Subject: small quadcopter for beginners

Hello,

We sell radio-controlled toys through toy shops and want a small toy quadcopter with propeller guards, for children of eight and up who learn to fly in the living room. It needs no camera. We expect to sell 300,000 a year.

It ships ready to fly, with propellers and guards on, in a box of 260 x 260 x 50 mm inside. Flying weight should be 60 g at most. We want six minutes in the air on one charge, and it must still climb at the end of them.

Our battery pack and charger stay as they are. The pack is one lithium polymer cell with its protection board: 3.7 V, 220 mAh, 5.5 A at most, 6 x 20 x 31.5 mm, and up to 6.2 x 20.5 x 33 mm at the worst. It has leads and a two-pole plug at 2.0 mm pitch, through which it is charged. Children must not reach the cell without a tool. The craft has to work with a 2.4 GHz transmitter.

Beginners hit walls and furniture. A guard should spring back from a push of 8 N. A harder crash may cost a guard, but a parent must be able to change it with a small screwdriver without opening the body. The toy will be tested to EN 71-1 and EN 62115.

The factory cost should stay near 9 dollars, without pack, transmitter and charger.

We have a moulding shop with its own toolroom, presses for sheet metal and soft materials, small lathes, printing and an assembly hall. Die casters, wire formers, board assemblers and dealers in motors, bearings and fasteners are all close by.

Please send us your proposal.

Kind regards,
Purchasing, toy division

The designer's answer:

**What the pack allows**

The pack holds 0.22 Ah x 3.7 V = 0.81 Wh, so six minutes allow a mean of 8.1 W. Its 5.5 A leave each motor 1.37 A at full throttle. These two numbers rule the drive. The other load cases are an 8 N push on a guard and hard landings. Heights below are from the floor.

**Lift from eight watts**

1. **Large, slow propellers on gears.** At 17 g of lift each, a 94 mm propeller needs 0.53 W in ideal hover (T^1.5 / √(2ρA)); a 55 mm one, small enough to sit straight on a motor, needs 0.90 W. The large one can't be driven directly either: it takes 1.3 A through a 3.5 to 1 gear, so about 4.5 A without it, and the motor stalls at 3.7 V / 0.9 ohm = 4.1 A.

2. **Propeller axes 80 mm from the middle, propellers 93.7 mm across.** Neighbouring axes are 113 mm apart, which leaves 19 mm between blade tips. Propellers of 110 mm would still fit the box, at 246 mm over the guards, but leave 3 mm between tips, too little for arms that bend in a knock.

3. **Brushed coreless motors, 7 x 20 mm.** Four take an estimated 5.2 A at full throttle, too near the pack's 5.5 A to be sure of without a test. Brushless motors would last longer, but each needs a three-phase driver where a brushed one needs a single transistor. The cost aim decides.

4. **Gears of module 0.4 with 8 and 28 teeth.** The pinion is enlarged and the gear reduced by 0.3 module, which leaves 0.75 mm of plastic between the pinion's roots and its bore. Backlash is 0.10 mm. The pinion is nylon and the gear acetal, as unlike plastics run better together.

**Holding 7.23 mm between two shafts**

5. **One acetal carrier per arm holds motor and propeller shaft.** Seats moulded into the body would save a piece, but then every correction of the mesh means recutting the largest tool, and ABS would have to grip a warm motor. In the carrier, one small moulding sets the centre distance.

6. **A hardened 1.97 mm shaft in two 2 mm sintered bushes.** Lift pulls the shaft's head against the lower bush. The gear is pressed on above the upper bush, with 0.2 mm of end play. Ball bearings would add cost eight times over.

7. **Flats drive the propeller.** The gear's hub ends in a spigot 3 mm across flats. The screw down the axis only holds the propeller on.

**A body 50 mm high at most**

8. **Motors hang beside the shafts, in pods that are also the feet.** The craft is 44.1 mm high, to the tips of the guards' tabs. Separate legs of 10 mm would bring it to 54 mm, over the box. Windows in the pods and open wells round the gears let air through.

9. **Two ABS halves meet at 22 mm and close each arm as a box.** An open channel would be lighter but twists easily. The walls are 0.9 mm below and 1 mm above, and a lip in the shell locates the halves.

**Walls, furniture and parents**

10. **A 104° arc outside each propeller.** Each arm faces a quarter of the surroundings, so 104° lets a wall meet an arc from any side. A full ring would add weight between propellers, where no wall reaches. The arc stays 8.8 mm outside the blade tips and level with them. Set 2.8 mm higher, just above the tips, it would let a low edge pass under it into the blades.

11. **Each guard is a separate nylon piece.** Its forked foot slides into the arm's end and one screw holds it. Nine other screws keep the body closed meanwhile. One guard fits all four arms.

**The pack, its switch and the board**

12. **The pack lies under the belly in a screwed cover.** The closed belly keeps it off the board's solder joints. Foam takes up the pack's tolerance. The plug stays outside for charging, and pulling it out switches the craft off, which saves a switch.

13. **One 32 x 40 mm board** carries radio, motion sensor, processor and a fused switch for each motor. Diagonal propellers turn alike and neighbours opposite, so their torques cancel. Twenty times a second the board pauses each driven motor for a moment and reads the voltage that it makes by turning. If one makes almost none for 0.3 seconds, the board cuts all four until the throttle has been closed.

**How the pieces are made**

- Shell, frame and battery cover: moulded ABS, drafted along the pull. The frame's windows are shut-offs, and one slide forms the lens at the nose.
- Guard: moulded PA6, with a parting face that climbs along the spokes.
- Carrier and main gear: moulded acetal. Pinion: moulded PA6. Teeth and bore lie in the same half of each gear's tool, so that they run true.
- Propellers: moulded PP in two hands, blades not overlapping in plan.
- Shaft: headed from 420 stainless wire, knurled, hardened and ground. At 1.2 million a year this beats turning.
- Cell pad: die-cut foam. Board: FR4, parts on one side.
- Bought: motors, bushes, LED, socket and 20 thread-forming screws of 1.4 mm in three lengths.

**Order of assembly**

1. Press the bushes into the carriers, push the shafts up through them and press the gears on, down onto a 0.2 mm feeler.
2. Press the pinions on the motors and push the motors up into the carriers.
3. Set the carriers in the arms, lay the leads and glue in the LED.
4. Solder the power leads to the board, screw it down and solder the motor and LED leads.
5. Lay the power leads round the tail's post, fit the shell and drive nine screws from below.
6. Fit propellers, then guards, with one screw each.
7. Put pad and pack in the cover, hook it in and screw it.

**Check against the brief**

- Box 260 x 260 x 50 mm: met, at 230 x 230 x 44.1 mm over guards and tabs.
- Weight 60 g: **missed**, at 68 g. Four motors alone weigh 13 g. I keep the closed arms, and the guards as stiff as they are, since 8 N already bends them close to the blades. The other plastic pieces must lose 8 g, mostly in thinner body walls. These cost stiffness, fill less easily and leave too little for the seam's lip as drawn, all of which has to be worked out.
- Six minutes: **missed**. 0.81 Wh / 8.6 W is 5.7 minutes to a fully empty cell, so about 5 in use. At 60 g it hovers on about 8.6 x (60/68)^1.5 = 7.1 W, which gives 5 x 8.6 / 7.1 = 6 minutes: just enough, and to be tested.
- Climb at the end of six minutes: **missed**, as the pack is empty by then. Full thrust is at best 4 x 30 g / 68 g = 1.8 times the weight on a fresh cell, and an estimated 1.3 at the end of a charge, which is to be tested. At 60 g that 1.3 becomes 1.5. Either lasts only 2 seconds, as the board then holds the craft to 3 A for the plug's sake. At an estimated 3.3 V that is 9.9 W, which lifts (9.9 / 8.6)^(2/3) = 1.1 times the weight, or (9.9 / 7.1)^(2/3) = 1.25 times at 60 g: a slower climb, also to be tested.
- Pack's size: met. The largest one fits, and squeezes the foam to 0.8 mm.
- Pack's 5.5 A: to be tested. The motors alone take an estimated 5.2 A at full throttle, all of it through the small plug, a type usually rated for 3 A. The board allows more than that for 2 seconds at a time, then holds the craft to 3 A for 10 seconds, which is still above the 8.6 W / 3.7 V = 2.3 A of hovering. The plug has to bear these bursts in a test.
- Cell out of reach without a tool: met, by the cover's screw.
- 2.4 GHz transmitter: to be tested.
- Guard springs back from 8 N: to be tested; I estimate a limit of about 12 N.
- Hard landings: not shown. The pods have to be worked out with the thinner walls, then drop-tested.
- Guard changed without opening the body: met, one screw.
- EN 71-1 and EN 62115: to be tested. Blade edges keep a 0.6 mm land.
- 9 dollars: not costed. Brushed motors, the plug as switch, and one carrier and one guard for all arms serve it.

Weak spots, accepted where I ask for no test or change:

- A hard knock can bend a guard into the blades before it breaks. This stays open: the arc must move further out, for which the box leaves 15 mm a side, and how far has to be worked out along with its weight.
- The guard must clear the blades under the 8 N push. At an estimated 1.6 N/mm the arc comes in by 8 / 1.6 = 5 mm, of its 8.8 mm. The spokes rise meanwhile, by up to an estimated 6 mm, which is all they have under the blades. They must run lower there before release, and then be tested.
- A finger reaches the blades from above, from below and between the guards, so the EN 71-1 test has to show that they don't injure it.
- A stalled warm motor on a nearly empty cell draws an estimated 2.6 A, and its fuse is only sure to trip at 3 A. Below that only the board's stall cut-off protects it, which has to be tested, also with a guard or a dummy finger in the blades.
- The gears' contact ratio is only about 1.2.
- The carrier's slit shuts off in the tool at just 1°, which will wear.
- Only its two screws locate the board.

The model that follows doesn't have the lighter body or the changed guards yet. These, and the tests of the guards, the pods, the plug and the stall cut-off, hold up its release.

design.py (build123d, millimetres) builds the pieces and their assembly, and ends with product, the parts list, where each made piece names the folder of its shop programs. Part 1 of 2:

FILE: design.py
"""Geared toy quadcopter. The nose points to -y. Pieces of an arm have their origin on the floor under the propeller's axis, with x outward."""
from functools import cache
from math import acos, cos, degrees, hypot, pi, radians, sin, tan

from build123d import *


# Airframe
REACH = 80  # middle to propeller axis
ARMS = (225, 315, 45, 135)  # front right, front left, rear left, rear right
HANDS = (1, -1, 1, -1)  # 1 turns anticlockwise from above
PARKED = (87, 172, 49, 28)
SEAM, DRAFT = 22, 1.5
WALL, SHELL_WALL = 0.9, 1  # of lower frame and upper shell
RIM, LIP_H, LIP_PLAY = 0.4, 0.8, 0.1  # a stepped seam: the shell's lip lies inside the frame's rim
BELLY, ARM_BOTTOM = 16, 16.5
# y, half width at the seam; then over the seam: crown height, and half width and height of spine edge, fin crest and flank crease
CANOPY = [(-38, 7, 2.9, (4.2, 2.6), (5.6, 2), (6.5, 1.1)),
          (-33, 10, 5.4, (5.5, 5), (7.8, 3.2), (9.4, 1.6)),
          (-26, 14.5, 8.6, (6.9, 7.7), (10.8, 4.7), (13.5, 2.2)),
          (-14, 18.5, 13, (8.3, 11.7), (13, 8), (16.9, 4)),
          (-1, 19.3, 15.7, (8.2, 14.3), (12.9, 11.3), (17.1, 6)),
          (11, 20, 15.4, (6.7, 14.2), (11.8, 12.6), (17.2, 7)),
          (20, 18.5, 13.8, (5.2, 12.9), (10.5, 13.2), (16, 7.8)),
          (28, 12.8, 12.2, (4.1, 11.6), (9, 13.7), (11.7, 9.8)),
          (36, 10.2, 11.1, (3.3, 10.7), (7.8, 14.4), (9.6, 11.6)),
          (42.5, 8.8, 10.3, (2.8, 10.1), (6.6, 13.9), (8.3, 12.4))]
CANOPY_BULGES = (-0.07, 0.08, 0)
# x, half width at the seam, half width of the top, height of the top
ARM = [(-67, 12, 1.8, 10.6), (-57, 8.6, 0.8, 8.2), (-47, 6.7, 0.6, 6.8), (-33, 5.3, 0.8, 5.7), (-20, 4.4, 1.4, 5.4),
       (-16, 5.1, 2.1, 5.5), (-11.5, 6.9, 4.4, 5.7), (-7, 8.5, 6.4, 5.8), (-2.5, 9.2, 7.5, 5.8), (2, 9, 7.4, 5.6), (6, 7.6, 5.9, 5.1),
       (9, 5.3, 3.6, 4.7), (11.2, 2.8, 1.1, 4.3)]
ARM_KINKS, SHOULDER = (4, 10), (1, 0.8)
WELL_R, WELL_TAIL_R, WELL_TAIL_X, WELL_Z = 6.6, 2.5, -9.8, 25
# z, inner end, outer end, half width, egg shape
POD = [(0, -13.2, 0.5, 5.3, 0), (5, -14.1, 1.6, 6, 0.03), (10, -15.1, 2.7, 6.8, 0.08), (14, -16.9, 3.5, 7.4, 0.22), (18, -20.3, 4.2, 7.5, 0.45)]
WINDOW_X, WINDOW_W, WINDOW_Z = -4.3, 3.4, (4.5, 13.5)  # each pod has a second window on its far side
NOSE_LEAN, LENS_Z, LENS_D, LENS_RECESS_D = 12, 17.2, 8.8, 6.4
CHEEK_GAP, CHEEK_LONG = 6, 10  # the frame's walls are thicker at each arm's neck
MOUTH_X, MOUTH_FLOOR = 5.8, 17.6  # each arm is open at its end for the guard's foot
KEY_X, KEY_Y, KEY_T = 1, 6.5, 0.9  # two stepped ribs guide that foot, and seat and locate the motor carrier
LEAD_X, LEAD_D, LEAD_PINCH, WIRE_D = 3, 1.2, 0.2, 0.8  # the notch in the tail pinches the power leads; motor leads

# Battery cover: two hooks at the front and a screw at the back; it takes packs to 33 x 20.5 x 6.2
BAY_Y, BAY_W, BAY_BOTTOM, BAY_CORNER_R, BAY_EDGE_R = (-28, 8.5), 23.4, 8.1, 3, 1.3
HOOK_X, HOOK_W, HOOK_TOE = 7, 3, 1.3
COVER_SCREW_Y, LUG_W, LUG_T = 10.9, 4.4, 1
OUTLET_X, OUTLET_W = 6, 3  # notch for the cell's leads

# Screws and their seats
SCREW_D, SCREW_HEAD_D, SCREW_HEAD_H = 1.4, 2.7, 1.16
PILOT_D, CLEAR_D, BOSS_D, RECESS_D = 1.1, 1.6, 3.2, 3
ROOT_SCREW_X, CARRIER_SCREW_X, GUARD_SCREW_X = -50, -22, 8.5
PAD_D, PAD_T, ROOT_PAD_TOP, PAD_TOP, EAR_TOP = RECESS_D + 2 * WALL, 1.1, 19, 20.2, 21.3
SHELL_BOSSES = ((ROOT_SCREW_X, ROOT_PAD_TOP, 27.8), (CARRIER_SCREW_X, EAR_TOP, 26.4), (GUARD_SCREW_X, EAR_TOP, 25.6))  # x, lower end, top of the pilot hole
TAIL_X, TAIL_Y, TAIL_PAD_TOP, TAIL_PILOT_TOP = -2.2, 35.2, 26, 32  # the power leads go round the post of the tail's screw

# Drive
MODULE, GEAR_TEETH, PINION_TEETH, SHIFT, BACKLASH = 0.4, 28, 8, 0.3, 0.08  # 3.5 to 1: on a fresh cell about 7400 rpm, 1.3 A and 30 g of lift at each propeller
GEAR_ADDENDUM, PINION_ADDENDUM = 0.8, 1.25  # in modules: a contact ratio of 1.2, and 1.15 with the centres 0.1 further apart
PINION_UNDERCUT = 0.03  # room for the tips of the main gear, which reach under the pinion's base circle
CENTRE_PLAY = 0.03
MOTOR_X = -(MODULE * (GEAR_TEETH + PINION_TEETH) / 2 + CENTRE_PLAY)
MOTOR_D, MOTOR_LONG, MOTOR_SHAFT_D, MOTOR_SHAFT_LONG, MOTOR_FACE = 7, 20, 1, 5, 23.5  # 720 coreless motor
MOTOR_CAP = MOTOR_FACE - MOTOR_LONG + 0.4  # its end cap lies inside the can's rim
CARRIER_TOP, SLEEVE_BOTTOM, SLEEVE_D, TUBE_BOTTOM, TUBE_D = MOTOR_FACE + 1, 14.5, 9.4, 17.6, 6.4
EAR_W, PINION_HOLE_D, SLIT_W, WING_SPAN, GRIP_LONG = 3.4, 5.6, 1.2, 14.6, 8
GEAR_GRIP = 0.04  # interference before knurling; the crests cut their own grooves
MOTOR_GRIP, BUSH_GRIP = 0.15, 0.04  # interference on the ribs of the slit sleeve, and in the bush seats
BUSH_BORE, BUSH_D, BUSH_LONG, BUSH_LEAD_IN, FLANGE_D, FLANGE_T = 2, 4, 2.5, 0.15, 5, 0.5  # oil-filled sintered bush
SHAFT_D, SHAFT_LONG, SHAFT_HEAD_D, SHAFT_HEAD_T, END_PLAY = 1.97, 14.5, 3.4, 0.8, 0.2  # the gear is pressed down onto a forked feeler as thick as the play
KNURL_D = 1.8
SHAFT_Z = TUBE_BOTTOM - FLANGE_T - END_PLAY
GEAR_BORE_TOP = SHAFT_Z + SHAFT_LONG + 0.5  # the shaft stays clear of the bore's floor
GEAR_SEAT, GEAR_Z, GEAR_T, GEAR_BOSS_D = CARRIER_TOP + FLANGE_T, 26.3, 1.6, 4.4
GEAR_PILOT_DEEP, GATE_NOTCH_W, GATE_NOTCH_DEEP = 5.6, 1, 0.3  # the gate's scar lies in a notch, under the propeller's seat
JOURNAL_LONG = GEAR_SEAT - END_PLAY - SHAFT_Z
PINION_Z, PINION_LONG, PINION_BORE = 25, 3.5, 0.95  # 0.05 under the motor's shaft, as the motor's maker asks
PINION_LEAD_IN = 0.4  # a chamfer that finds the mesh as the motor is pushed in
STEM_D, STEM_TOP = 5.5, 35
SPIGOT_D, SPIGOT_FLATS, SPIGOT_TOP, SPIGOT_PLAY = 3.8, 3, 38.8, 0.12  # the flats drive the propeller, so that its screw bears no torque

# Propeller
HUB_D, HUB_TOP, HUB_RECESS_D, HUB_WEB_TOP = 7.5, 41.5, 4.2, 39.9
HUB_BOTTOM = 37.2  # the hub's rim reaches down to the trailing edges
# x, leading edge y and z, trailing edge y and z, thickness
BLADE_ROOT = [(2.4, 2, 39.7, -1.2, 37.6, 1.5), (7, 3.2, 39.8, -5, 35.7, 1.3), (12.5, 4.2, 39.6, -9.4, 34, 1.1)]
BLADE = [BLADE_ROOT[-1], (23, 5.2, 39.1, -6.6, 34.9, 1), (33, 6, 38.5, -3.8, 35.5, 0.9), (43.5, 6.8, 37.8, -0.9, 35.9, 0.8)]
BLADE_TIP = [BLADE[-1], (45.3, 6.3, 37.6, -0.4, 36, 0.8), (46.3, 4.6, 37.3, -0.1, 36, 0.8), (46.8, 2, 36.7, 0, 36, 0.8)]
CAMBER = 0.07
BLADE_EDGE = 0.6  # a land in place of a sharp edge

# Guard: a spare that plugs into the arm's end. It springs back from about 12 N on its tip; a crash bends it into the blades or breaks it before the arm gives.
GUARD_R, GUARD_Z, GUARD_SPAN, GUARD_W, GUARD_H = 57, 36.7, 104, 2.8, 2.2  # the arc is level with the blade tips
SPOKE_ANGLES = (-39, 0, 39)
SPOKE = [(9, 19.6, 2.8, 3.6, 0), (51, 29.6, 2.1, 2.3, 32), (GUARD_R - 0.1, GUARD_Z - 0.1, 2, 2, 50)]  # radius, height, section, tilt
FOOT_X, FOOT_R, FOOT_RIM = 3.3, 8, 1  # the foot's rim closes the arm's end
FORK_X, FORK_W, FOOT_PLAY = -1, 10.4, 0.1  # its fork slides in between frame and carrier
TAB_BASE, TAB_TOP, TAB_H, TAB_T, PIP_D = 14, 10, 7, 1.2, 1.8  # the tabs stand higher than the propellers' hubs

# Electrics
BOARD_W, BOARD_LONG, BOARD_T, BOARD_R, BOARD_Z, BOARD_SCREW_X = 32, 40, 0.8, 3, 20, 13.8
BOARD_TOP = BOARD_Z + BOARD_T
CORNERS = ((-1, -1), (1, -1), (1, 1), (-1, 1))  # in the order of the arms
MOTOR_PADS = ((14.1, 17), (14.1, 13.4))  # plus and minus, mirrored into each corner
POWER_PADS = ((0, 18), (0, 13.8))
LAMP_D, LAMP_Y, LAMP_PITCH, LAMP_LEG = 3, -32.4, 2.54, 4  # 3 mm LED, with the front of its flange at LAMP_Y
LAMP_PADS = ((-1.4, -17.4), (-4.4, -17.4))  # cathode and anode
REST_Y, REST_LONG = -14, 10  # the board also rests on this rib, and on the boss of the cover's screw
CELL_T, CELL_W, CELL_LONG, CELL_Y = 6, 20, 31.5, -10.5  # a high-rate 602030 pack, sleeved over its protection board
CELL_Z, CELL_LEAD_PITCH, CELL_LEAD_IN = BELLY - CELL_T / 2, 1.4, 2
FOAM_W, FOAM_LONG, FOAM_T, FOAM_R = 12, 20, 1.5, 2  # squeezed by a third, it keeps the cell still and lets it swell
# x, y and heading of the cell's leads: 99 mm free, of which 92 reach round into the socket's mouth
BIGHT = [(OUTLET_X, CELL_Y + CELL_LONG / 2 - CELL_LEAD_IN, 90), (OUTLET_X, 12, 90), (1, 17, 180), (-7, 17, 180), (-11.5, 21.5, 90), (-7, 26, 0), (10, 26, 0),
         (14.5, 30.5, 90), (10, 35, 180), (-10, 36, 175)]

# The 51005 plug and 51006 socket are the power switch; they lie apart while the craft is off. The cell is charged in place, through its plug.
SOCKET_AT, SOCKET_WAY, SOCKET_LONG = Vector(7, 52, 26.5), Vector(-0.35, 1, 0).normalized(), 15.5
PLUG_AT, PLUG_WAY, PLUG_LONG = Vector(-16.7, 41.5, 12.5), Vector(0.15, 1, 0.7).normalized(), 17
PLUG_W, PLUG_T, PLUG_START, PLUG_MATES, CRIMP_LONG = 5.2, 3.2, 7, 5, 3
POLE_PITCH = 2

UP = (Align.CENTER, Align.CENTER, Align.MIN)
ARM_PLACES = [Rot(0, 0, a) * Pos(REACH, 0, 0) for a in ARMS]
PADS = [place * Pos(x, 0, z) for x, z in ((CARRIER_SCREW_X, PAD_TOP), (ROOT_SCREW_X, ROOT_PAD_TOP)) for place in ARM_PLACES] + [Pos(TAIL_X, TAIL_Y, TAIL_PAD_TOP)]
SOCKET_PLANE, PLUG_PLANE = (Plane(at, x_dir=Vector(0, 0, 1).cross(way), z_dir=way) for at, way in ((SOCKET_AT, SOCKET_WAY), (PLUG_AT, PLUG_WAY)))


def post(x, y, z0, z1, d, draft=0.0):
    """A round post or hole, d across at z0, that narrows toward z1 by its draft."""
    plane = Plane((x, y, z0), z_dir=(0, 0, z1 - z0))
    high = abs(z1 - z0)
    return Solid.make_cone(d / 2, d / 2 - high * tan(radians(draft)), high, plane) if draft else Solid.make_cylinder(d / 2, high, plane)


def block(x, y, z0, z1, long, wide, draft=DRAFT):
    """A rectangular rib or pocket, long x wide at z0, that narrows toward z1 by its draft."""
    less = 2 * abs(z1 - z0) * tan(radians(draft))
    return Solid.make_loft([Wire.make_rect(long - k, wide - k, Plane.XY.offset(z)).moved(Pos(x, y)) for z, k in ((z0, 0), (z1, less))], True)


def skin(rows, inset, side, bulges, leans, kinks=()):
    """A body along x over (side 1) or under (-1) the seam, lying inset inside its rows: x and a half section from the crown to the seam.
    bulges: how far each face between two creases swells. leans: the draft of each end. kinks: the rows at which it turns sharply."""
    rows = [(x, [Vector(*p) for p in points]) for x, points in rows]
    sections = []
    for i, (x, points) in enumerate(rows):
        (xa, before), (xb, after) = rows[max(i - 1, 0)], rows[min(i + 1, len(rows) - 1)]
        rates = [(b - a) / (xb - xa) for a, b in zip(before, after)]
        way, lean = (1, leans[0]) if i == 0 else (-1, leans[1]) if i == len(rows) - 1 else (0, 0)
        step = way * inset
        points = [p + rate * step for p, rate in zip(points, rates)]
        normals = [Vector(a.Y - b.Y, b.X - a.X).normalized() for a, b in zip(points, points[1:])]
        depths = [inset * hypot(1, n.dot(a + b) / 2) for n, a, b in zip(normals, rates, rates[1:])]
        faces = [(Vector(-normals[0].X, normals[0].Y), depths[0]), *zip(normals, depths)]
        inner = [points[0] - Vector(0, depths[0] / normals[0].Y)]
        for p, (m, d), (n, e) in zip(points[1:], faces[1:], faces[2:]):
            inner.append(p - Vector(d * n.Y - e * m.Y, e * m.X - d * n.X) / m.cross(n).Z)
        foot, down = points[-1] - normals[-1] * depths[-1], points[-1] - points[-2]
        inner.append(foot + down * ((-0.5 - inset - foot.Y) / down.Y))
        curves = [(a, (a + b) / 2 + n * (2 * k * (b - a).length), b) for a, b, n, k in zip(inner[1:], inner[2:], normals[1:], bulges)]
        flip = lambda p: Vector(-p.X, p.Y)
        crown = (flip(inner[1]), Vector(0, 2 * inner[0].Y - inner[1].Y), inner[1])
        curves = [*([flip(p) for p in c[::-1]] for c in curves[::-1]), crown, *curves, (inner[-1], flip(inner[-1]))]
        place = lambda p: Vector(x + step + way * tan(radians(lean)) * p.Y, p.X, SEAM + side * p.Y)
        sections.append(Wire([Edge.make_bezier(*map(place, c)) for c in curves]))
    ends = [0, *kinks, len(rows) - 1]
    first, *rest = [Solid.make_loft(sections[a:b + 1]) for a, b in zip(ends, ends[1:])]
    return first.fuse(*rest) if rest else first


def pod_body(inset):
    sections = []
    for i, (z, back, front, half, egg) in enumerate(POD):
        below, above = POD[max(i - 1, 0)], POD[min(i + 1, len(POD) - 1)]
        back, front = back + inset * hypot(1, (above[1] - below[1]) / (above[0] - below[0])), front - inset
        turns = [k * pi / 6 for k in range(12)]
        points = [((back + front) / 2 + (front - back) / 2 * cos(t), (half - inset) * sin(t) * (1 + egg * cos(t)), z + inset * (i in (0, len(POD) - 1))) for t in turns]
        sections.append(Wire([Edge.make_spline([Vector(p) for p in points], periodic=True, parameters=list(range(13)))]))
    return Solid.make_loft(sections)


@cache
def upper_hull(inset):
    """The upper shell, solid, so far inside its outer face."""
    canopy = [(y, [(0, crown), *creases, (wide, 0)]) for y, wide, crown, *creases in CANOPY]
    roof = [(x, [(0, high), (top, high), (top + SHOULDER[0], high - SHOULDER[1]), (wide, 0)]) for x, wide, top, high in ARM]
    arm = skin(roof, inset, 1, (0.12, 0), (0, 8), ARM_KINKS)
    with BuildPart() as hull:
        add(skin(canopy, inset, 1, CANOPY_BULGES, (6, 3)), rotation=(0, 0, 90))
        with Locations(*ARM_PLACES):
            add(arm)
    return hull.part


@cache
def lower_hull(inset):
    """The lower frame, solid, so far inside its outer face."""
    def trough(rows, deep):
        return [(x, [(0, deep), (wide - 1.9, deep), (wide - 0.35, deep - 1.5), (wide, 0)]) for x, wide, *_ in rows]

    arm = skin(trough(ARM, SEAM - ARM_BOTTOM), inset, -1, (0.17, 0), (0, 4), ARM_KINKS) + pod_body(inset)
    nose = Plane((0, CANOPY[0][0], SEAM), x_dir=(1, 0, 0), z_dir=(0, cos(radians(NOSE_LEAN)), sin(radians(NOSE_LEAN))))
    with BuildPart() as hull:
        add(skin(trough([(CANOPY[0][0] - 0.5, CANOPY[0][1] - 0.3), *CANOPY[1:]], SEAM - BELLY), inset, -1, (0.17, 0), (0, 4)), rotation=(0, 0, 90))
        with BuildSketch(Plane((0, BAY_Y[0] - 0.3 - inset, LENS_Z), x_dir=(1, 0, 0), z_dir=(0, 1, -tan(radians(DRAFT))))):  # chin
            Circle(LENS_D / 2 + 0.5 - inset)
        extrude(amount=12, dir=(0, -1, 0))
        split(bisect_by=nose.offset(inset))
        with Locations(*ARM_PLACES):
            add(arm)
    return hull.part


def seam_step(inset, deep):
    """What lies so far inside the frame's outer face, from the seam down."""
    outline = lower_hull(inset) & Face.make_rect(3 * REACH, 3 * REACH, Plane.XY.offset(SEAM - LIP_H / 2))
    return Solid.extrude(Pos(0, 0, LIP_H / 2) * outline.face(), (0, 0, -deep))


def make_upper_shell():
    seats = [(place * Pos(x, 0), z, top) for place in ARM_PLACES for x, z, top in SHELL_BOSSES] + [(Pos(TAIL_X, TAIL_Y), TAIL_PAD_TOP, TAIL_PILOT_TOP)]
    with BuildPart() as bosses:
        add([place * post(0, 0, z, SEAM + 15, BOSS_D, -1) for place, z, _ in seats])
        add([place * block(GUARD_SCREW_X + BOSS_D / 2, 0, SEAM, SEAM + 6, BOSS_D / 2, 2.4, -1) for place in ARM_PLACES])
        add(upper_hull(SHELL_WALL / 2) + block(0, 0, 0, SEAM, 3 * REACH, 3 * REACH, 0), mode=Mode.INTERSECT)
    with BuildPart() as shell:
        add(upper_hull(0))
        split(bisect_by=Plane.XY.offset(SEAM))
        add(upper_hull(SHELL_WALL), mode=Mode.SUBTRACT)
        edge = shell.faces().filter_by(Plane.XY).sort_by(Axis.Z)[0]
        add((Solid.extrude(edge, (0, 0, -LIP_H)) & seam_step(RIM + LIP_PLAY, 2 * LIP_H)) - frame_notches())  # lip
        add(bosses.part)
        add([place * post(0, 0, z, top, PILOT_D + 0.05, 0.5) for place, z, top in seats], mode=Mode.SUBTRACT)
        add(gear_wells(), mode=Mode.SUBTRACT)
    return shell.part


def gear_wells():
    tangent = degrees(acos((WELL_R - WELL_TAIL_R) / WELL_TAIL_X))
    nose, tail = Vector(WELL_R, 0).rotate(Axis.Z, tangent), Vector(WELL_TAIL_X, 0) + Vector(WELL_TAIL_R, 0).rotate(Axis.Z, tangent)
    with BuildPart() as well:
        with BuildSketch(Plane.XY.offset(WELL_Z)):
            with BuildLine():
                ThreePointArc(nose, (WELL_R, 0), (nose.X, -nose.Y))
                ThreePointArc(tail, (WELL_TAIL_X - WELL_TAIL_R, 0), (tail.X, -tail.Y))
                Line(nose, tail)
                Line((nose.X, -nose.Y), (tail.X, -tail.Y))
            make_face()
        extrude(amount=4, taper=-4)
    return [place * well.part for place in ARM_PLACES]


def frame_notches():
    """What is open to the seam: the mouths for the guards, and the notch for the power leads."""
    mouths = [place * block(MOUTH_X + 5, 0, MOUTH_FLOOR, SEAM + 1, 10, 20, -3) for place in ARM_PLACES]
    return [*mouths, block(LEAD_X, CANOPY[-1][0], SEAM - LEAD_D + LEAD_PINCH, SEAM + 1, 2 * LEAD_D + 0.2, 4, -3)]


def pod_windows():
    return [place * block(WINDOW_X, 0, *WINDOW_Z, WINDOW_W, 20, 0) for place in ARM_PLACES]

def make_lower_frame():
    with BuildPart() as ribs:
        for side in (-1, 1):
            with Locations(*ARM_PLACES):
                add(block(CARRIER_SCREW_X, side * (CHEEK_GAP / 2 + 2), ARM_BOTTOM, SEAM, CHEEK_LONG, 4))
                add([block(KEY_X, side * (y + 2), z, BELLY - 2, KEY_T, 4, -0.5) for y, z in ((FORK_W / 2 + FOOT_PLAY, PAD_TOP), (KEY_Y, SEAM))])
        with Locations(*ARM_PLACES):
            add([block(GUARD_SCREW_X, 0, ARM_BOTTOM, MOUTH_FLOOR, 9, 20), block(CARRIER_SCREW_X, 0, ARM_BOTTOM, PAD_TOP - 1.6, RECESS_D + WALL, 10)])
        add(block(0, LAMP_Y - 2.2, LENS_Z - LENS_D / 2, LENS_Z, LAMP_D + 2.2, 4.5, 1))  # the LED's cradle
        add(lower_hull(WALL / 2), mode=Mode.INTERSECT)
    with BuildPart() as frame:
        add(lower_hull(0))
        split(bisect_by=Plane.XY.offset(SEAM), keep=Keep.BOTTOM)
        add(lower_hull(WALL), mode=Mode.SUBTRACT)
        add(ribs.part)
        add(seam_step(RIM, LIP_H + LIP_PLAY), mode=Mode.SUBTRACT)
        add([post(pad.position.X, pad.position.Y, pad.position.Z, ARM_BOTTOM + 0.2, PAD_D, -0.5) for pad in PADS])
        add([place * post(MOTOR_X, 0, WALL / 2, MOTOR_CAP - 0.3, 2.2, 2) for place in ARM_PLACES])  # keeps the motor from sinking
        posts = [(-BOARD_SCREW_X, 0), (BOARD_SCREW_X, 0), (0, COVER_SCREW_Y)]
        add([*(post(*at, BELLY + WALL / 2, BOARD_Z, BOSS_D, DRAFT) for at in posts), block(0, REST_Y, BOARD_Z, BELLY + WALL / 2, REST_LONG, WALL, -0.5)])
        add([*frame_notches(), *pod_windows()], mode=Mode.SUBTRACT)
        with Locations(*PADS):
            add(post(0, 0, -PAD_T, BELLY - TAIL_PAD_TOP - 1, RECESS_D, -0.5) + post(0, 0, -2 * PAD_T, 0, CLEAR_D), mode=Mode.SUBTRACT)
        add([*(place * post(GUARD_SCREW_X, 0, BELLY, SEAM, CLEAR_D) for place in ARM_PLACES), *(post(*at, BELLY - 1, SEAM, PILOT_D) for at in posts)], mode=Mode.SUBTRACT)
        with BuildSketch(Plane.XY.offset(BELLY)):  # slots for the cover's hooks
            with Locations([(side * HOOK_X, BAY_Y[0] - 0.1) for side in (-1, 1)]):
                Rectangle(HOOK_W + 0.3, HOOK_TOE + WALL + 0.3, align=(Align.CENTER, Align.MIN))
        extrude(amount=2, both=True, mode=Mode.SUBTRACT)
        with BuildSketch(lens_plane(0.3)):  # dummy lens
            Circle(LENS_D / 2)
        extrude(amount=-1, dir=(0, 1, 0))
        with BuildSketch(lens_plane(0)):
            Circle(LENS_RECESS_D / 2)
        extrude(amount=-2, dir=(0, 1, 0), mode=Mode.SUBTRACT)
        add(lamp_seat(), mode=Mode.SUBTRACT)
    return frame.part

def bay_body(inset):
    """The battery cover, solid, so far inside its outer face."""
    with BuildPart() as bay:
        with BuildSketch(Plane.XY.offset(BELLY)):
            with Locations((0, sum(BAY_Y) / 2)):
                RectangleRounded(BAY_W - 2 * inset, BAY_Y[1] - BAY_Y[0] - 2 * inset, BAY_CORNER_R - inset)
        extrude(amount=BAY_BOTTOM + inset - BELLY, taper=1)
        fillet(bay.edges().group_by(Axis.Z)[0], BAY_EDGE_R - inset)
    return bay.part


def cover_outlet():
    return block(OUTLET_X, BAY_Y[1], CELL_Z - LEAD_D / 2 - 0.2, BELLY + 1, OUTLET_W, 3, -3)


def make_battery_cover():
    with BuildPart() as cover:
        add(bay_body(0))
        with BuildSketch(Plane.XY.offset(BELLY)):  # lug for the screw
            with Locations((0, COVER_SCREW_Y)):
                SlotCenterPoint((0, -LUG_W / 2), (0, 0), LUG_W)
                Circle(CLEAR_D / 2, mode=Mode.SUBTRACT)
        extrude(amount=-LUG_T)
        add([bay_body(WALL), cover_outlet()], mode=Mode.SUBTRACT)
        for side in (-1, 1):
            with BuildSketch(Plane.YZ.offset(side * HOOK_X)):
                with Locations((BAY_Y[0], BELLY)):
                    Polygon((0, 0), (WALL, 0), (WALL, 2 * WALL + 0.1), (-HOOK_TOE, 2 * WALL + 0.1), (-HOOK_TOE, WALL + 0.25), (0, WALL), align=None)
            extrude(amount=HOOK_W / 2, both=True)
    return cover.part


def lamp_seat():
    return Solid.make_cylinder((LAMP_D + 0.1) / 2, 8, Plane.XZ.shift_origin((0, 0, LENS_Z)).offset(-LAMP_Y))


def lens_plane(depth):
    """The leaning face of the nose, about the lens, so far back."""
    lean = radians(NOSE_LEAN)
    return Plane((0, CANOPY[0][0] + (SEAM - LENS_Z) * tan(lean) + depth, LENS_Z), x_dir=(1, 0, 0), z_dir=(0, cos(lean), sin(lean)))


def sleeve_slit():  # lets the sleeve spring round the motor's can
    return block(MOTOR_X, -MOTOR_D / 2, CARRIER_TOP, SLEEVE_BOTTOM, SLIT_W, MOTOR_D / 2, -1)


def make_motor_carrier():  # keeps motor and shaft at the gears' centre distance; acetal stays springy round the warm motor, and bears the bushes' oil
    with BuildPart() as carrier:
        for z in (CARRIER_TOP, SLEEVE_BOTTOM):
            add(post(MOTOR_X, 0, PAD_TOP, z, SLEEVE_D, 1))
        for z in (CARRIER_TOP, TUBE_BOTTOM):
            add([post(0, 0, PAD_TOP, z, TUBE_D, 1), block(-TUBE_D / 2, 0, PAD_TOP, z, 2, 3.4, 1)])
        with BuildSketch(Plane.XY.offset(PAD_TOP)):  # an ear at each end, under the shell's bosses, and two wings that fork the frame's ribs
            with Locations(((CARRIER_SCREW_X + GUARD_SCREW_X) / 2, 0)):
                SlotCenterToCenter(GUARD_SCREW_X - CARRIER_SCREW_X, EAR_W)
            with Locations((KEY_X, 0)):
                RectangleRounded(EAR_W, WING_SPAN, 0.5)
                with GridLocations(0, WING_SPAN, 1, 2):
                    Rectangle(KEY_T + 0.15, WING_SPAN - 2 * KEY_Y + 0.15, mode=Mode.SUBTRACT)
        extrude(amount=EAR_TOP - PAD_TOP)
        add(block((CARRIER_SCREW_X + GUARD_SCREW_X) / 2, 0, EAR_TOP, MOTOR_FACE, GUARD_SCREW_X - CARRIER_SCREW_X - BOSS_D - 0.6, 1.2))  # rib
        add([post(MOTOR_X, 0, SLEEVE_BOTTOM, MOTOR_FACE, MOTOR_D + 0.5, 0.7), post(MOTOR_X, 0, MOTOR_FACE, CARRIER_TOP, PINION_HOLE_D), sleeve_slit(),
             *(post(x, 0, PAD_TOP, EAR_TOP, CLEAR_D) for x in (CARRIER_SCREW_X, GUARD_SCREW_X)),
             post(0, 0, TUBE_BOTTOM, TUBE_BOTTOM + BUSH_LONG + 0.2, BUSH_D - BUSH_GRIP), post(0, 0, CARRIER_TOP, CARRIER_TOP - BUSH_LONG - 0.2, BUSH_D - BUSH_GRIP),
             *(post(0, 0, (TUBE_BOTTOM + CARRIER_TOP) / 2, z, BUSH_BORE + 0.6, -3) for z in (TUBE_BOTTOM, CARRIER_TOP))], mode=Mode.SUBTRACT)
        with BuildSketch(Plane.XY.offset(MOTOR_FACE)):  # four straight ribs grip the can; the sleeve opens away from the shaft
            with Locations((MOTOR_X + MOTOR_GRIP / 2, 0)):
                with PolarLocations(MOTOR_D / 2, 4, 45):
                    Rectangle(1, 1)
                Circle((MOTOR_D - MOTOR_GRIP) / 2, mode=Mode.SUBTRACT)
        extrude(amount=-GRIP_LONG)
    return carrier.part


def make_guard():
    with BuildPart() as spoke:
        for r, z, wide, high, tilt in SPOKE:
            with BuildSketch(Plane((r, 0, z), x_dir=(0, 1, 0), z_dir=Vector(1, 0, 0).rotate(Axis.Y, -tilt))):
                RectangleRounded(wide, high, 0.5)
        loft(ruled=True)
    with BuildPart() as foot:
        add(post(FOOT_X, 0, MOUTH_FLOOR, SEAM - FOOT_PLAY, 2 * FOOT_R))
        chamfer(foot.edges().group_by(Axis.Z)[0], 0.6)
        split(bisect_by=Plane.YZ.offset(MOUTH_X + FOOT_PLAY))
        with BuildSketch(Plane.XZ):  # fork, with a lead-in
            Polygon((FORK_X, MOUTH_FLOOR + 0.5), (FORK_X + 1.5, MOUTH_FLOOR), (GUARD_SCREW_X, MOUTH_FLOOR), (GUARD_SCREW_X, PAD_TOP),
                    (FORK_X + 1.5, PAD_TOP), (FORK_X, PAD_TOP - 0.5), align=None)
        extrude(amount=FORK_W / 2, both=True)
        with BuildSketch(Plane.XY.offset(MOUTH_FLOOR)):
            SlotCenterPoint((FORK_X, 0), (0, 0), TUBE_D + 0.4)
        extrude(amount=PAD_TOP - MOUTH_FLOOR, mode=Mode.SUBTRACT)
    with BuildPart() as guard:
        with BuildSketch(Plane.XZ.rotated((0, 0, -GUARD_SPAN / 2))) as arc:
            with Locations((GUARD_R, GUARD_Z)):
                x, z = GUARD_W / 2, GUARD_H / 2
                Polygon((-x, -z), (x, -z), (x, 0), (0.1, z), (-x, z), align=None)
            fillet(arc.vertices(), 0.5)
        revolve(axis=Axis.Z, revolution_arc=GUARD_SPAN)
        fillet([edge for face in guard.faces().filter_by(GeomType.PLANE).filter_by(Axis.Z, reverse=True) for edge in face.edges()], 0.45)
        add(foot.part)
        for a in SPOKE_ANGLES:
            add(spoke.part, rotation=(0, 0, a))
        tab_x = GUARD_R - 0.8
        for z, wide, thick in ((GUARD_Z + 0.5, TAB_BASE, TAB_T), (GUARD_Z + TAB_H, TAB_TOP, TAB_T - 0.3)):
            with BuildSketch(Plane.XY.offset(z)):
                with Locations((tab_x, 0)):
                    Rectangle(thick, wide)
        loft()
        add([post(tab_x, side * (TAB_TOP - 1) / 2, GUARD_Z, GUARD_Z + TAB_H + 0.4, PIP_D, DRAFT) for side in (-1, 1)])
        add([post(GUARD_SCREW_X, 0, MOUTH_FLOOR, PAD_TOP, CLEAR_D), post(FOOT_X, 0, PAD_TOP, SEAM, 2 * (FOOT_R - FOOT_RIM))], mode=Mode.SUBTRACT)
    return guard.part


def camber_line(row, lift=0.0, edge=0.0):
    """Leading edge, control point and trailing edge of a blade's section, lifted by edge at its ends and by lift in the middle."""
    x, y0, z0, y1, z1, _ = row
    lead, trail = Vector(x, y0, z0), Vector(x, y1, z1)
    middle = (lead + trail) / 2 + Vector(0, 0, 2 * (CAMBER * (y0 - y1) + lift) - edge)
    return [lead + Vector(0, 0, edge), middle, trail + Vector(0, 0, edge)]


def socket_outline(play):
    with BuildSketch() as outline:
        Circle(SPIGOT_D / 2 + play)
        Rectangle(2 * SPIGOT_D, SPIGOT_FLATS + 2 * play, mode=Mode.INTERSECT)
    return outline.sketch


@cache
def make_propeller_a():
    with BuildPart() as blade:
        for rows in (BLADE_ROOT, BLADE, BLADE_TIP):
            for row in rows:
                top, under = (camber_line(row, side * row[-1] / 2, side * BLADE_EDGE / 2) for side in (1, -1))
                add(Face(Wire([Edge.make_bezier(*top), Edge.make_line(top[2], under[2]), Edge.make_bezier(*under[::-1]), Edge.make_line(under[0], top[0])])))
            loft()
    with BuildPart() as propeller:
        with BuildSketch(Plane.XZ) as hub:
            Polygon((0, STEM_TOP + 0.2), (STEM_D / 2, STEM_TOP + 0.2), (STEM_D / 2 + 0.05, STEM_TOP + 0.8), (HUB_D / 2, HUB_BOTTOM), (HUB_D / 2, HUB_TOP), (0, HUB_TOP), align=None)
            fillet(hub.vertices().group_by(Axis.Y)[-1].sort_by(Axis.X)[-1], 1.3)
        revolve(axis=Axis.Z)
        with PolarLocations(0, 3):
            add(blade.part)
        with BuildSketch(Plane.XY.offset(SPIGOT_TOP)):
            add(socket_outline(SPIGOT_PLAY / 2))
        extrude(amount=STEM_TOP - SPIGOT_TOP, taper=-0.6, mode=Mode.SUBTRACT)
        with Locations((0, 0, HUB_TOP)):
            CounterBoreHole(CLEAR_D / 2, HUB_RECESS_D / 2, HUB_TOP - HUB_WEB_TOP)
    return propeller.part


def make_propeller_b():
    return make_propeller_a().mirror(Plane.XZ)


def teeth(count, shift, addendum, undercut=0.0):
    """An involute outline of 20 degrees, with a tooth on +x. undercut: how far each flank is hollowed between root and base circle."""
    pitch = MODULE * count / 2
    base, tip, root = pitch * cos(radians(20)), pitch + MODULE * addendum, pitch - MODULE * (1.25 - shift)
    involute = lambda r: tan(acos(min(base / r, 1))) - acos(min(base / r, 1))
    half = lambda r: (MODULE * (pi / 2 + 2 * shift * tan(radians(20))) - BACKLASH / 2) / (2 * pitch) + involute(pitch) - involute(r)
    hollow = [(root + base) / 2, base + 0.02] if undercut else []
    radii = [root, *hollow, *(max(base, root) + (tip - max(base, root)) * k for k in (0.15, 0.4, 0.7, 1))]
    with BuildSketch() as outline:
        with BuildLine():
            for k in range(count):
                at = lambda r, side, n=k: Vector(r, 0).rotate(Axis.Z, 360 * n / count + side * degrees(half(r) - undercut / r * (root < r < base)))
                for side in (-1, 1):
                    Spline([at(r, side) for r in radii])
                Line(at(tip, -1), at(tip, 1))
                Line(at(root, 1), at(root, -1, k + 1))
        make_face()
    return outline.sketch


def make_main_gear():
    with BuildPart() as gear:
        with BuildSketch(Plane.XY.offset(GEAR_Z)):
            add(teeth(GEAR_TEETH, -SHIFT, GEAR_ADDENDUM))
        extrude(amount=GEAR_T)
        add([post(0, 0, GEAR_Z, GEAR_SEAT, GEAR_BOSS_D, DRAFT), post(0, 0, GEAR_Z, STEM_TOP, STEM_D + 0.2, 0.7)])
        with BuildSketch(Plane.XY.offset(SPIGOT_TOP)):
            add(socket_outline(0))
        extrude(amount=STEM_TOP - SPIGOT_TOP, taper=-0.6)
        add([post(0, 0, GEAR_SEAT, GEAR_BORE_TOP, KNURL_D - GEAR_GRIP), post(0, 0, SPIGOT_TOP, SPIGOT_TOP - GEAR_PILOT_DEEP, PILOT_D),
             block(SPIGOT_D / 2, 0, SPIGOT_TOP - GATE_NOTCH_DEEP, SPIGOT_TOP, SPIGOT_D, GATE_NOTCH_W, 0)], mode=Mode.SUBTRACT)
    return gear.part


def make_pinion():
    with BuildPart() as pinion:
        with BuildSketch(Plane.XY.offset(PINION_Z)):
            add(teeth(PINION_TEETH, SHIFT, PINION_ADDENDUM, PINION_UNDERCUT))
            Circle(PINION_BORE / 2, mode=Mode.SUBTRACT)
        extrude(amount=PINION_LONG)
        with BuildSketch(Plane.XZ):
            with Locations((MODULE * (PINION_TEETH / 2 + PINION_ADDENDUM) - PINION_LEAD_IN, PINION_Z + PINION_LONG)):
                Polygon((0, 0), (1, -1), (1, 0), align=None)
        revolve(axis=Axis.Z, mode=Mode.SUBTRACT)
    return pinion.part


def shaft_profile(d):  # head, journal of diameter d, and the thinner end that is knurled for the gear
    head = SHAFT_HEAD_D / 2
    return [(0, -SHAFT_HEAD_T), (head - 0.25, -SHAFT_HEAD_T), (head, 0.25 - SHAFT_HEAD_T), (head, 0), (d / 2, 0), (d / 2, JOURNAL_LONG - 0.3),
            (KNURL_D / 2, JOURNAL_LONG), (KNURL_D / 2, SHAFT_LONG - 0.3), (KNURL_D / 2 - 0.15, SHAFT_LONG), (0, SHAFT_LONG)]


def make_propeller_shaft():
    with BuildPart() as shaft:
        with BuildSketch(Plane.XZ):
            Polygon(*shaft_profile(SHAFT_D), align=None)
        revolve(axis=Axis.Z)
    return shaft.part


def make_bush():  # the flange's inner face lies on z = 0
    with BuildPart() as bush:
        add([post(0, 0, 0, BUSH_LONG, BUSH_D), post(0, 0, 0, -FLANGE_T, FLANGE_D)])
        Hole(BUSH_BORE / 2)
        rims = bush.edges().filter_by(GeomType.CIRCLE).group_by(Axis.Z)
        chamfer(rims[0] + rims[-1], BUSH_LEAD_IN)
    return bush.part


def make_control_board():
    with BuildPart() as board:
        with BuildSketch():
            RectangleRounded(BOARD_W, BOARD_LONG, BOARD_R)
            with GridLocations(2 * BOARD_SCREW_X, 0, 2, 1):
                Circle(CLEAR_D / 2, mode=Mode.SUBTRACT)
        extrude(amount=BOARD_T)
    return board.part


def make_cell_pad():
    with BuildPart() as pad:
        with BuildSketch():
            RectangleRounded(FOAM_W, FOAM_LONG, FOAM_R)
        extrude(amount=FOAM_T)
    return pad.part


def make_screw(long):
    with BuildPart() as screw:
        with BuildSketch(Plane.XZ):
            r, head = SCREW_D / 2, SCREW_HEAD_D / 2
            Polygon((0, -long), (0.15, -long), (r, 0.8 * SCREW_D - long), (r, 0), (head, 0), (head, 0.65), (0.95, SCREW_HEAD_H), (0, SCREW_HEAD_H), align=None)
        revolve(axis=Axis.Z)
        for plane in (Plane.XZ, Plane.YZ):  # cross recess
            with BuildSketch(plane):
                Polygon((-0.85, SCREW_HEAD_H), (-0.25, 0.3), (0.25, 0.3), (0.85, SCREW_HEAD_H), align=None)
            extrude(amount=0.2, both=True, mode=Mode.SUBTRACT)
    return screw.part


def make_motor():
    with BuildPart() as can:
        add(post(0, 0, 0, -MOTOR_LONG, MOTOR_D))
        fillet(can.edges().group_by(Axis.Z)[-1], 0.4)
        add(post(0, 0, 0, 0.5, 2.5))
        add([post(0, 0, 0.5, 2 - MOTOR_LONG, MOTOR_SHAFT_D + 0.06), post(0, 0, -MOTOR_LONG, MOTOR_CAP - MOTOR_FACE, MOTOR_D - 1)], mode=Mode.SUBTRACT)
    return can.part


def make_motor_shaft():
    with BuildPart() as shaft:
        add(post(0, 0, MOTOR_SHAFT_LONG, 3 - MOTOR_LONG, MOTOR_SHAFT_D))
        chamfer(shaft.edges().group_by(Axis.Z)[-1], 0.1)
    return shaft.part


def make_cell():
    with BuildPart() as cell:
        Box(CELL_W, CELL_LONG, CELL_T)
        fillet(cell.edges(), 1.5)
        with BuildSketch(Plane.XZ.offset(-CELL_LONG / 2)):  # the leads run under the sleeve to the protection board
            with Locations([(OUTLET_X + side * CELL_LEAD_PITCH / 2, 0) for side in (-1, 1)]):
                Circle(LEAD_D / 2)
        extrude(amount=CELL_LEAD_IN, mode=Mode.SUBTRACT)
    return cell.part


def make_socket():
    """The board's connector, with its leads at z = 0 and its mouth toward +z."""
    with BuildPart() as socket:
        Box(5, 3.4, SOCKET_LONG / 2, align=UP)
        with Locations((0, 0, SOCKET_LONG / 2 - 1)):
            Box(6.8, 4.8, SOCKET_LONG / 2 + 1, align=UP)
        with GridLocations(POLE_PITCH, 0, 2, 1):
            Cylinder(LEAD_D / 2, CRIMP_LONG, align=UP, mode=Mode.SUBTRACT)
        with Locations((0, 0, SOCKET_LONG - PLUG_MATES)):
            Box(PLUG_W + 0.2, PLUG_T + 0.2, PLUG_MATES, align=UP, mode=Mode.SUBTRACT)
            with GridLocations(POLE_PITCH, 0, 2, 1):  # pins
                Box(0.6, 0.6, 3.8, align=UP)
        with Locations([(side * POLE_PITCH / 2, 1.7, CRIMP_LONG + 1.5) for side in (-1, 1)], (0, 2.1, SOCKET_LONG - 3.5)):  # latch windows
            Box(1, 1.2, 3, mode=Mode.SUBTRACT)
    return socket.part

def make_plug():  # without its contacts and the key that sets its polarity
    with BuildPart() as plug:
        with Locations((0, 0, PLUG_START)):
            Box(PLUG_W, PLUG_T, PLUG_LONG - PLUG_START, align=UP)
        with Locations([(side * POLE_PITCH / 2, 0, PLUG_LONG) for side in (-1, 1)]):
            Box(1, 1, 8, mode=Mode.SUBTRACT)
        with GridLocations(POLE_PITCH, 0, 2, 1):
            Cylinder(LEAD_D / 2, PLUG_START + CRIMP_LONG, align=UP, mode=Mode.SUBTRACT)
    return plug.part


def make_plug_sleeve():
    with BuildPart() as sleeve:
        for z, wide, thick in ((0, 4.4, 2.8), (5, 4.8, 3.2), (6.5, 6.2, 4.2), (PLUG_LONG - PLUG_MATES, 6.2, 4.2)):
            with BuildSketch(Plane.XY.offset(z)):
                RectangleRounded(wide, thick, 0.6)
        loft(ruled=True)
        with Locations((0, 0, PLUG_START)):  # shrunk onto the plug
            Box(PLUG_W - 0.05, PLUG_T - 0.05, PLUG_LONG, align=UP, mode=Mode.SUBTRACT)
        with GridLocations(POLE_PITCH, 0, 2, 1):
            Cylinder(LEAD_D / 2, PLUG_START, align=UP, mode=Mode.SUBTRACT)
    return sleeve.part


def make_lead(*points):
    """An insulated wire through points, each with its direction."""
    with BuildPart() as wire:
        with BuildLine():
            for (a, heading), (b, arrival) in zip(points, points[1:]):
                if heading == arrival and (Vector(b) - Vector(a)).get_angle(Vector(heading)) < 1:
                    Line(a, b)
                else:
                    Spline(a, b, tangents=(heading, arrival))
        with BuildSketch(Plane(points[0][0], z_dir=points[0][1])):
            Circle(LEAD_D / 2)
        sweep()
    return wire.part


def make_socket_lead(pole):
    """From its pad, round the tail's post and through the notch, to the socket."""
    side, (x, y), tail = (-1, 1)[pole], POWER_PADS[pole], CANOPY[-1][0]
    slot, z, back = LEAD_X + side * (LEAD_D / 2 + 0.05), SEAM - (LEAD_D - LEAD_PINCH) / 2, (0, 1, 0)
    wrap = PAD_D / 2 + LEAD_D + 0.3 - (slot - LEAD_X)
    return make_lead(((x, y, BOARD_TOP), (0, 0, 1)), ((side * 2.6, y + 4, BOARD_TOP + 3), back), ((TAIL_X - wrap, TAIL_Y, z), back),
                     ((TAIL_X, TAIL_Y + wrap, z), (1, 0, 0)), ((LEAD_X - 1.9, TAIL_Y + wrap, z), (1, 0, 0)), ((slot, tail - 1.3, z), back), ((slot, tail + 1 - side * 0.4, z), back),
                     *((SOCKET_PLANE.from_local_coords((-side * POLE_PITCH / 2, 0, depth)), SOCKET_WAY) for depth in (0, CRIMP_LONG)))


def make_cell_lead(pole):
    """From the cell's protection board, out of the cover and in a bight under the tail, to the plug."""
    side = (1, -1)[pole]
    bight = [(Vector(x, y, CELL_Z) + Vector(0, side * CELL_LEAD_PITCH / 2).rotate(Axis.Z, a), Vector(1, 0).rotate(Axis.Z, a)) for x, y, a in BIGHT]
    return make_lead(*bight, *((PLUG_PLANE.from_local_coords((side * POLE_PITCH / 2, 0, depth)), PLUG_WAY) for depth in (0, PLUG_START + CRIMP_LONG)))


def make_lamp():
    with BuildPart() as lamp:
        Cylinder(LAMP_D / 2, 5.2, align=UP)
        fillet(lamp.edges().group_by(Axis.Z)[-1], LAMP_D / 2 - 0.05)
        Cylinder(LAMP_D / 2 + 0.4, 1, align=UP)
        with Locations([(side * LAMP_PITCH / 2, 0, -LAMP_LEG) for side in (-1, 1)]):
            Box(0.5, 0.5, LAMP_LEG, align=UP)
    return lamp.part

if __name__ == "__main__":
    guard, carrier, gear, pinion, shaft, bush = make_guard(), make_motor_carrier(), make_main_gear(), make_pinion(), make_propeller_shaft(), make_bush()
    motor, motor_shaft, screw, short_screw, long_screw = make_motor(), make_motor_shaft(), make_screw(6), make_screw(4), make_screw(8)
    propeller_a, propeller_b = make_propeller_a(), make_propeller_b()
    rotors = [place * Rot(0, 0, a) for place, a in zip(ARM_PLACES, PARKED)]
    motors = [place * Pos(MOTOR_X, 0, MOTOR_FACE) for place in ARM_PLACES]
    pinions = [place * Pos(MOTOR_X, 0, 0) * Rot(0, 0, (180 - a * GEAR_TEETH) / PINION_TEETH) for place, a in zip(ARM_PLACES, PARKED)]
    over = Rot(180, 0, 0)
    assembly = Compound(children=[
        Location() * make_lower_frame(),  # Lower frame-1
        Location() * make_upper_shell(),  # Upper shell-1
        *[place * guard for place in ARM_PLACES],  # Guard
        *[place * carrier for place in ARM_PLACES],  # Motor carrier
        *[place * Pos(0, 0, TUBE_BOTTOM) * bush for place in ARM_PLACES],  # Bush
        *[place * Pos(0, 0, CARRIER_TOP) * over * bush for place in ARM_PLACES],  # Bush
        *[place * motor for place in motors],  # Motor
        *[place * motor_shaft for place in motors],  # Motor shaft
        *[place * pinion for place in pinions],  # Pinion
        *[place * Pos(0, 0, SHAFT_Z) * shaft for place in rotors],  # Propeller shaft
        *[place * gear for place in rotors],  # Main gear
        *[place * propeller_a for place in rotors[0::2]],  # Propeller A
        *[place * propeller_b for place in rotors[1::2]],  # Propeller B
        *[place * Pos(0, 0, HUB_WEB_TOP) * screw for place in rotors],  # Screw
        *[pad * Pos(0, 0, -PAD_T) * over * screw for pad in PADS],  # Screw
        *[place * Pos(GUARD_SCREW_X, 0, ARM_BOTTOM) * over * long_screw for place in ARM_PLACES],  # Guard screw
        Pos(0, 0, BOARD_Z) * make_control_board(),  # Control board-1
        *[Pos(side * BOARD_SCREW_X, 0, BOARD_TOP) * short_screw for side in (-1, 1)],  # Board screw
        Location() * make_battery_cover(),  # Battery cover-1
        Pos(0, COVER_SCREW_Y, BELLY - LUG_T) * over * short_screw,  # Cover screw-1
        Pos(0, CELL_Y, BAY_BOTTOM + WALL) * make_cell_pad(),  # Cell pad-1
        Pos(0, CELL_Y, CELL_Z) * make_cell(),  # Cell-1
        SOCKET_PLANE.location * make_socket(),  # Power socket-1
        PLUG_PLANE.location * make_plug(),  # Cell plug-1
        PLUG_PLANE.location * make_plug_sleeve(),  # Plug sleeve-1
        Location() * make_cell_lead(0),  # Cell red lead-1
        Location() * make_cell_lead(1),  # Cell black lead-1
        Location() * make_socket_lead(0),  # Socket red lead-1
        Location() * make_socket_lead(1),  # Socket white lead-1
        Pos(0, LAMP_Y + 1, LENS_Z) * Rot(90, 0, 0) * make_lamp(),  # Nose LED-1
    ])

    black, white = "#131516 plastic", "#f4f3ee plastic"
    made = {"Lower frame": ("ABS", black), "Upper shell": ("ABS", black), "Guard": ("PA6", black), "Motor carrier": ("acetal (POM)", black),
            "Propeller A": ("PP", white), "Propeller B": ("PP", white), "Main gear": ("acetal (POM)", white), "Pinion": ("PA6", white),
            "Propeller shaft": ("stainless steel 420", "stainless steel"), "Control board": ("FR4", "green"),
            "Battery cover": ("ABS", black), "Cell pad": ("foam", "black foam")}
    motor_name = "coreless motor 7 x 20, shaft 1, 3.7 V, 46000 rpm, 0.9 ohm"  # two of each hand, with 90 mm leads that stand under cables
    cell_name = "lithium polymer pouch cell 602030, 3.7 V, 220 mAh, 25 C, with protection board, 110 mm leads and 51005 plug"
    socket_name = "battery socket 51006, 2 poles at 2.0 mm, on leads cut to length"
    wire = {"material": "copper wire, pvc", "grams": 0.12, "flexible": True}
    arms = range(1, len(ARMS) + 1)
    propellers = ["Propeller A-1", "Propeller B-1", "Propeller A-2", "Propeller B-2"]
    up, down, back = [0, 0, 1], [0, 0, -1], [0, 1, 0]

    def each(name, first=1, count=4):
        return [f"{name}-{k}" for k in range(first, first + count)]

    def lead(d, colour, *points):
        return {"d": d, "finish": f"{colour} plastic", "through": [["frame", list(at), list(way)] for at, way in points]}

    def motor_lead(k, pole):  # from the end cap up the pod and along the arm to its pad
        (sx, sy), place, (x, y) = CORNERS[k], ARM_PLACES[k], MOTOR_PADS[pole]
        side, end = sx * sy * (1, -1)[pole], MOTOR_CAP
        run = [((MOTOR_X - 1, side * 1.4, end), (0, 0, -1)), ((MOTOR_X - 2.8, side * 1.7, end - 1.8), (-1, 0, 0)), ((MOTOR_X - 4.5, side * 2, end + 1), (-0.2, 0, 1)),
               ((MOTOR_X - 6.3, side * 2.3, SLEEVE_BOTTOM + 1), (-0.4, 0, 1)), ((CARRIER_SCREW_X + 3, side * 2.4, SEAM - 1.2), (-1, 0, 0)),
               ((ROOT_SCREW_X, side * 3.1, SEAM), (-1, 0, 0.15))]
        colour = (("red", "blue") if HANDS[k] > 0 else ("white", "black"))[pole]
        return lead(WIRE_D, colour, *(((place * Pos(at)).position, Vector(way).rotate(Axis.Z, ARMS[k])) for at, way in run),
                    ((sx * (x + 1.5), sy * (y + 0.5), BOARD_TOP + 2.2), (-sx, -sy * 0.6, 0)), ((sx * x, sy * y, BOARD_TOP), down))

    def lamp_lead(pole):
        (x, y), leg = LAMP_PADS[pole], (1, -1)[pole] * LAMP_PITCH / 2
        return lead(WIRE_D, ("black", "red")[pole], ((leg, LAMP_Y + 1 + LAMP_LEG, LENS_Z), back), ((leg, y - 4, BOARD_TOP + 1.4), (0, 1, 0.5)), ((x, y, BOARD_TOP), down))

    def drive(k):
        """Motor, gears and shaft are built up in their carrier."""
        return [{"group": f"motor {k}", "steps": [{"put": [f"Motor-{k}", f"Motor shaft-{k}"]}, {"put": [f"Pinion-{k}"], "from": up, "travel": 6}]},
                {"group": f"drive {k}", "steps": [
                    {"put": [f"Motor carrier-{k}"]},
                    {"put": [f"Bush-{k}"], "from": down, "travel": 8},
                    {"put": [f"Bush-{k + 4}"], "from": up, "travel": 5},
                    {"put": [f"Propeller shaft-{k}"], "from": down, "travel": 26},
                    {"put": [f"Main gear-{k}"], "from": up, "travel": 10},
                    {"put": [f"@motor {k}"], "from": down, "travel": 16}]},
                {"put": [f"@drive {k}"], "from": up, "travel": 40}]

    def spin(turns):
        return {f"motor {k}": -hand * turns * 360 * GEAR_TEETH / PINION_TEETH for k, hand in zip(arms, HANDS)}

    product = {
        "name": "Toy quadcopter",
        "yearly": 300000,
        "pieces": {
            **{name: {"folder": name.lower().replace(" ", "_"), "material": material, "finish": finish} for name, (material, finish) in made.items()},
            "Screw": {"bought": "TAPPING 1.4x6"},
            "Guard screw": {"bought": "TAPPING 1.4x8"},
            "Board screw": {"bought": "TAPPING 1.4x4"},
            "Cover screw": {"bought": "TAPPING 1.4x4"},
            "Bush": {"bought": "flanged sintered bush 2 x 4 x 3, flange 5 x 0.5", "material": "sintered bronze SINT-A50, oil-soaked", "finish": "bronze", "grams": 0.2},
            "Motor": {"bought": motor_name, "material": "steel, nickel plated", "finish": "nickel", "grams": 3.15},
            "Motor shaft": {"bought": motor_name, "material": "stainless steel", "finish": "steel", "grams": 0.15},
            "Cell": {"bought": cell_name, "material": "foil pouch, lithium polymer", "finish": "silver foil", "grams": 6.5},
            "Power socket": {"bought": socket_name, "material": "PA6", "finish": white, "grams": 0.3},
            "Cell plug": {"bought": cell_name, "material": "PA6", "finish": white, "grams": 0.2},
            "Plug sleeve": {"bought": cell_name, "material": "polyolefin", "finish": "black rubber", "grams": 0.1},
            **{f"Cell {colour} lead": {"bought": cell_name, "finish": f"{colour} plastic", **wire} for colour in ("red", "black")},
            **{f"Socket {colour} lead": {"bought": socket_name, "finish": f"{colour} plastic", **wire} for colour in ("red", "white")},
            "Nose LED": {"bought": "LED 3", "finish": "clear"},
        },
        "bodies": {
            "frame": ["Lower frame-1"],
            **{f"motor {k}": [f"Motor shaft-{k}", f"Pinion-{k}"] for k in arms},
            **{f"rotor {k}": [f"Propeller shaft-{k}", f"Main gear-{k}", propellers[k - 1], f"Screw-{k}"] for k in arms},
        },
        "joins": [
            *[[f"{a}-{k}", f"{b}-{k}", "press"] for k in arms
              for a, b in (("Motor", "Motor carrier"), ("Bush", "Motor carrier"), ("Pinion", "Motor shaft"), ("Propeller shaft", "Main gear"))],
            *[[f"Bush-{k + 4}", f"Motor carrier-{k}", "press"] for k in arms],
            *[[f"Socket {colour} lead-1", end, how] for colour in ("red", "white") for end, how in (("Control board-1", "solder"), ("Power socket-1", "crimp"))],
            *[[f"Cell {colour} lead-1", end, how] for colour in ("red", "black") for end, how in (("Cell-1", "solder"), ("Cell plug-1", "crimp"))],
            ["Plug sleeve-1", "Cell plug-1", "press"],  # shrunk on by heat
            ["Nose LED-1", "Lower frame-1", "glue"],
            ["Cell pad-1", "Battery cover-1", "glue"],  # the foam is self-adhesive
        ],
        "joints": [{"name": f"{name} {k}", "type": "hinge", "on": "frame", "moves": f"{name} {k}", "at": list((place * Pos(x, 0, PAD_TOP)).position), "axis": up}
                   for name, x in (("motor", MOTOR_X), ("rotor", 0)) for k, place in zip(arms, ARM_PLACES)],
        "couples": [{"follows": f"rotor {k}", "drive": f"motor {k}", "ratio": -PINION_TEETH / GEAR_TEETH, "between": [f"Main gear-{k}", f"Pinion-{k}"]} for k in arms],
        "cables": [*(motor_lead(k - 1, pole) for k in arms for pole in (0, 1)), *map(lamp_lead, (0, 1))],
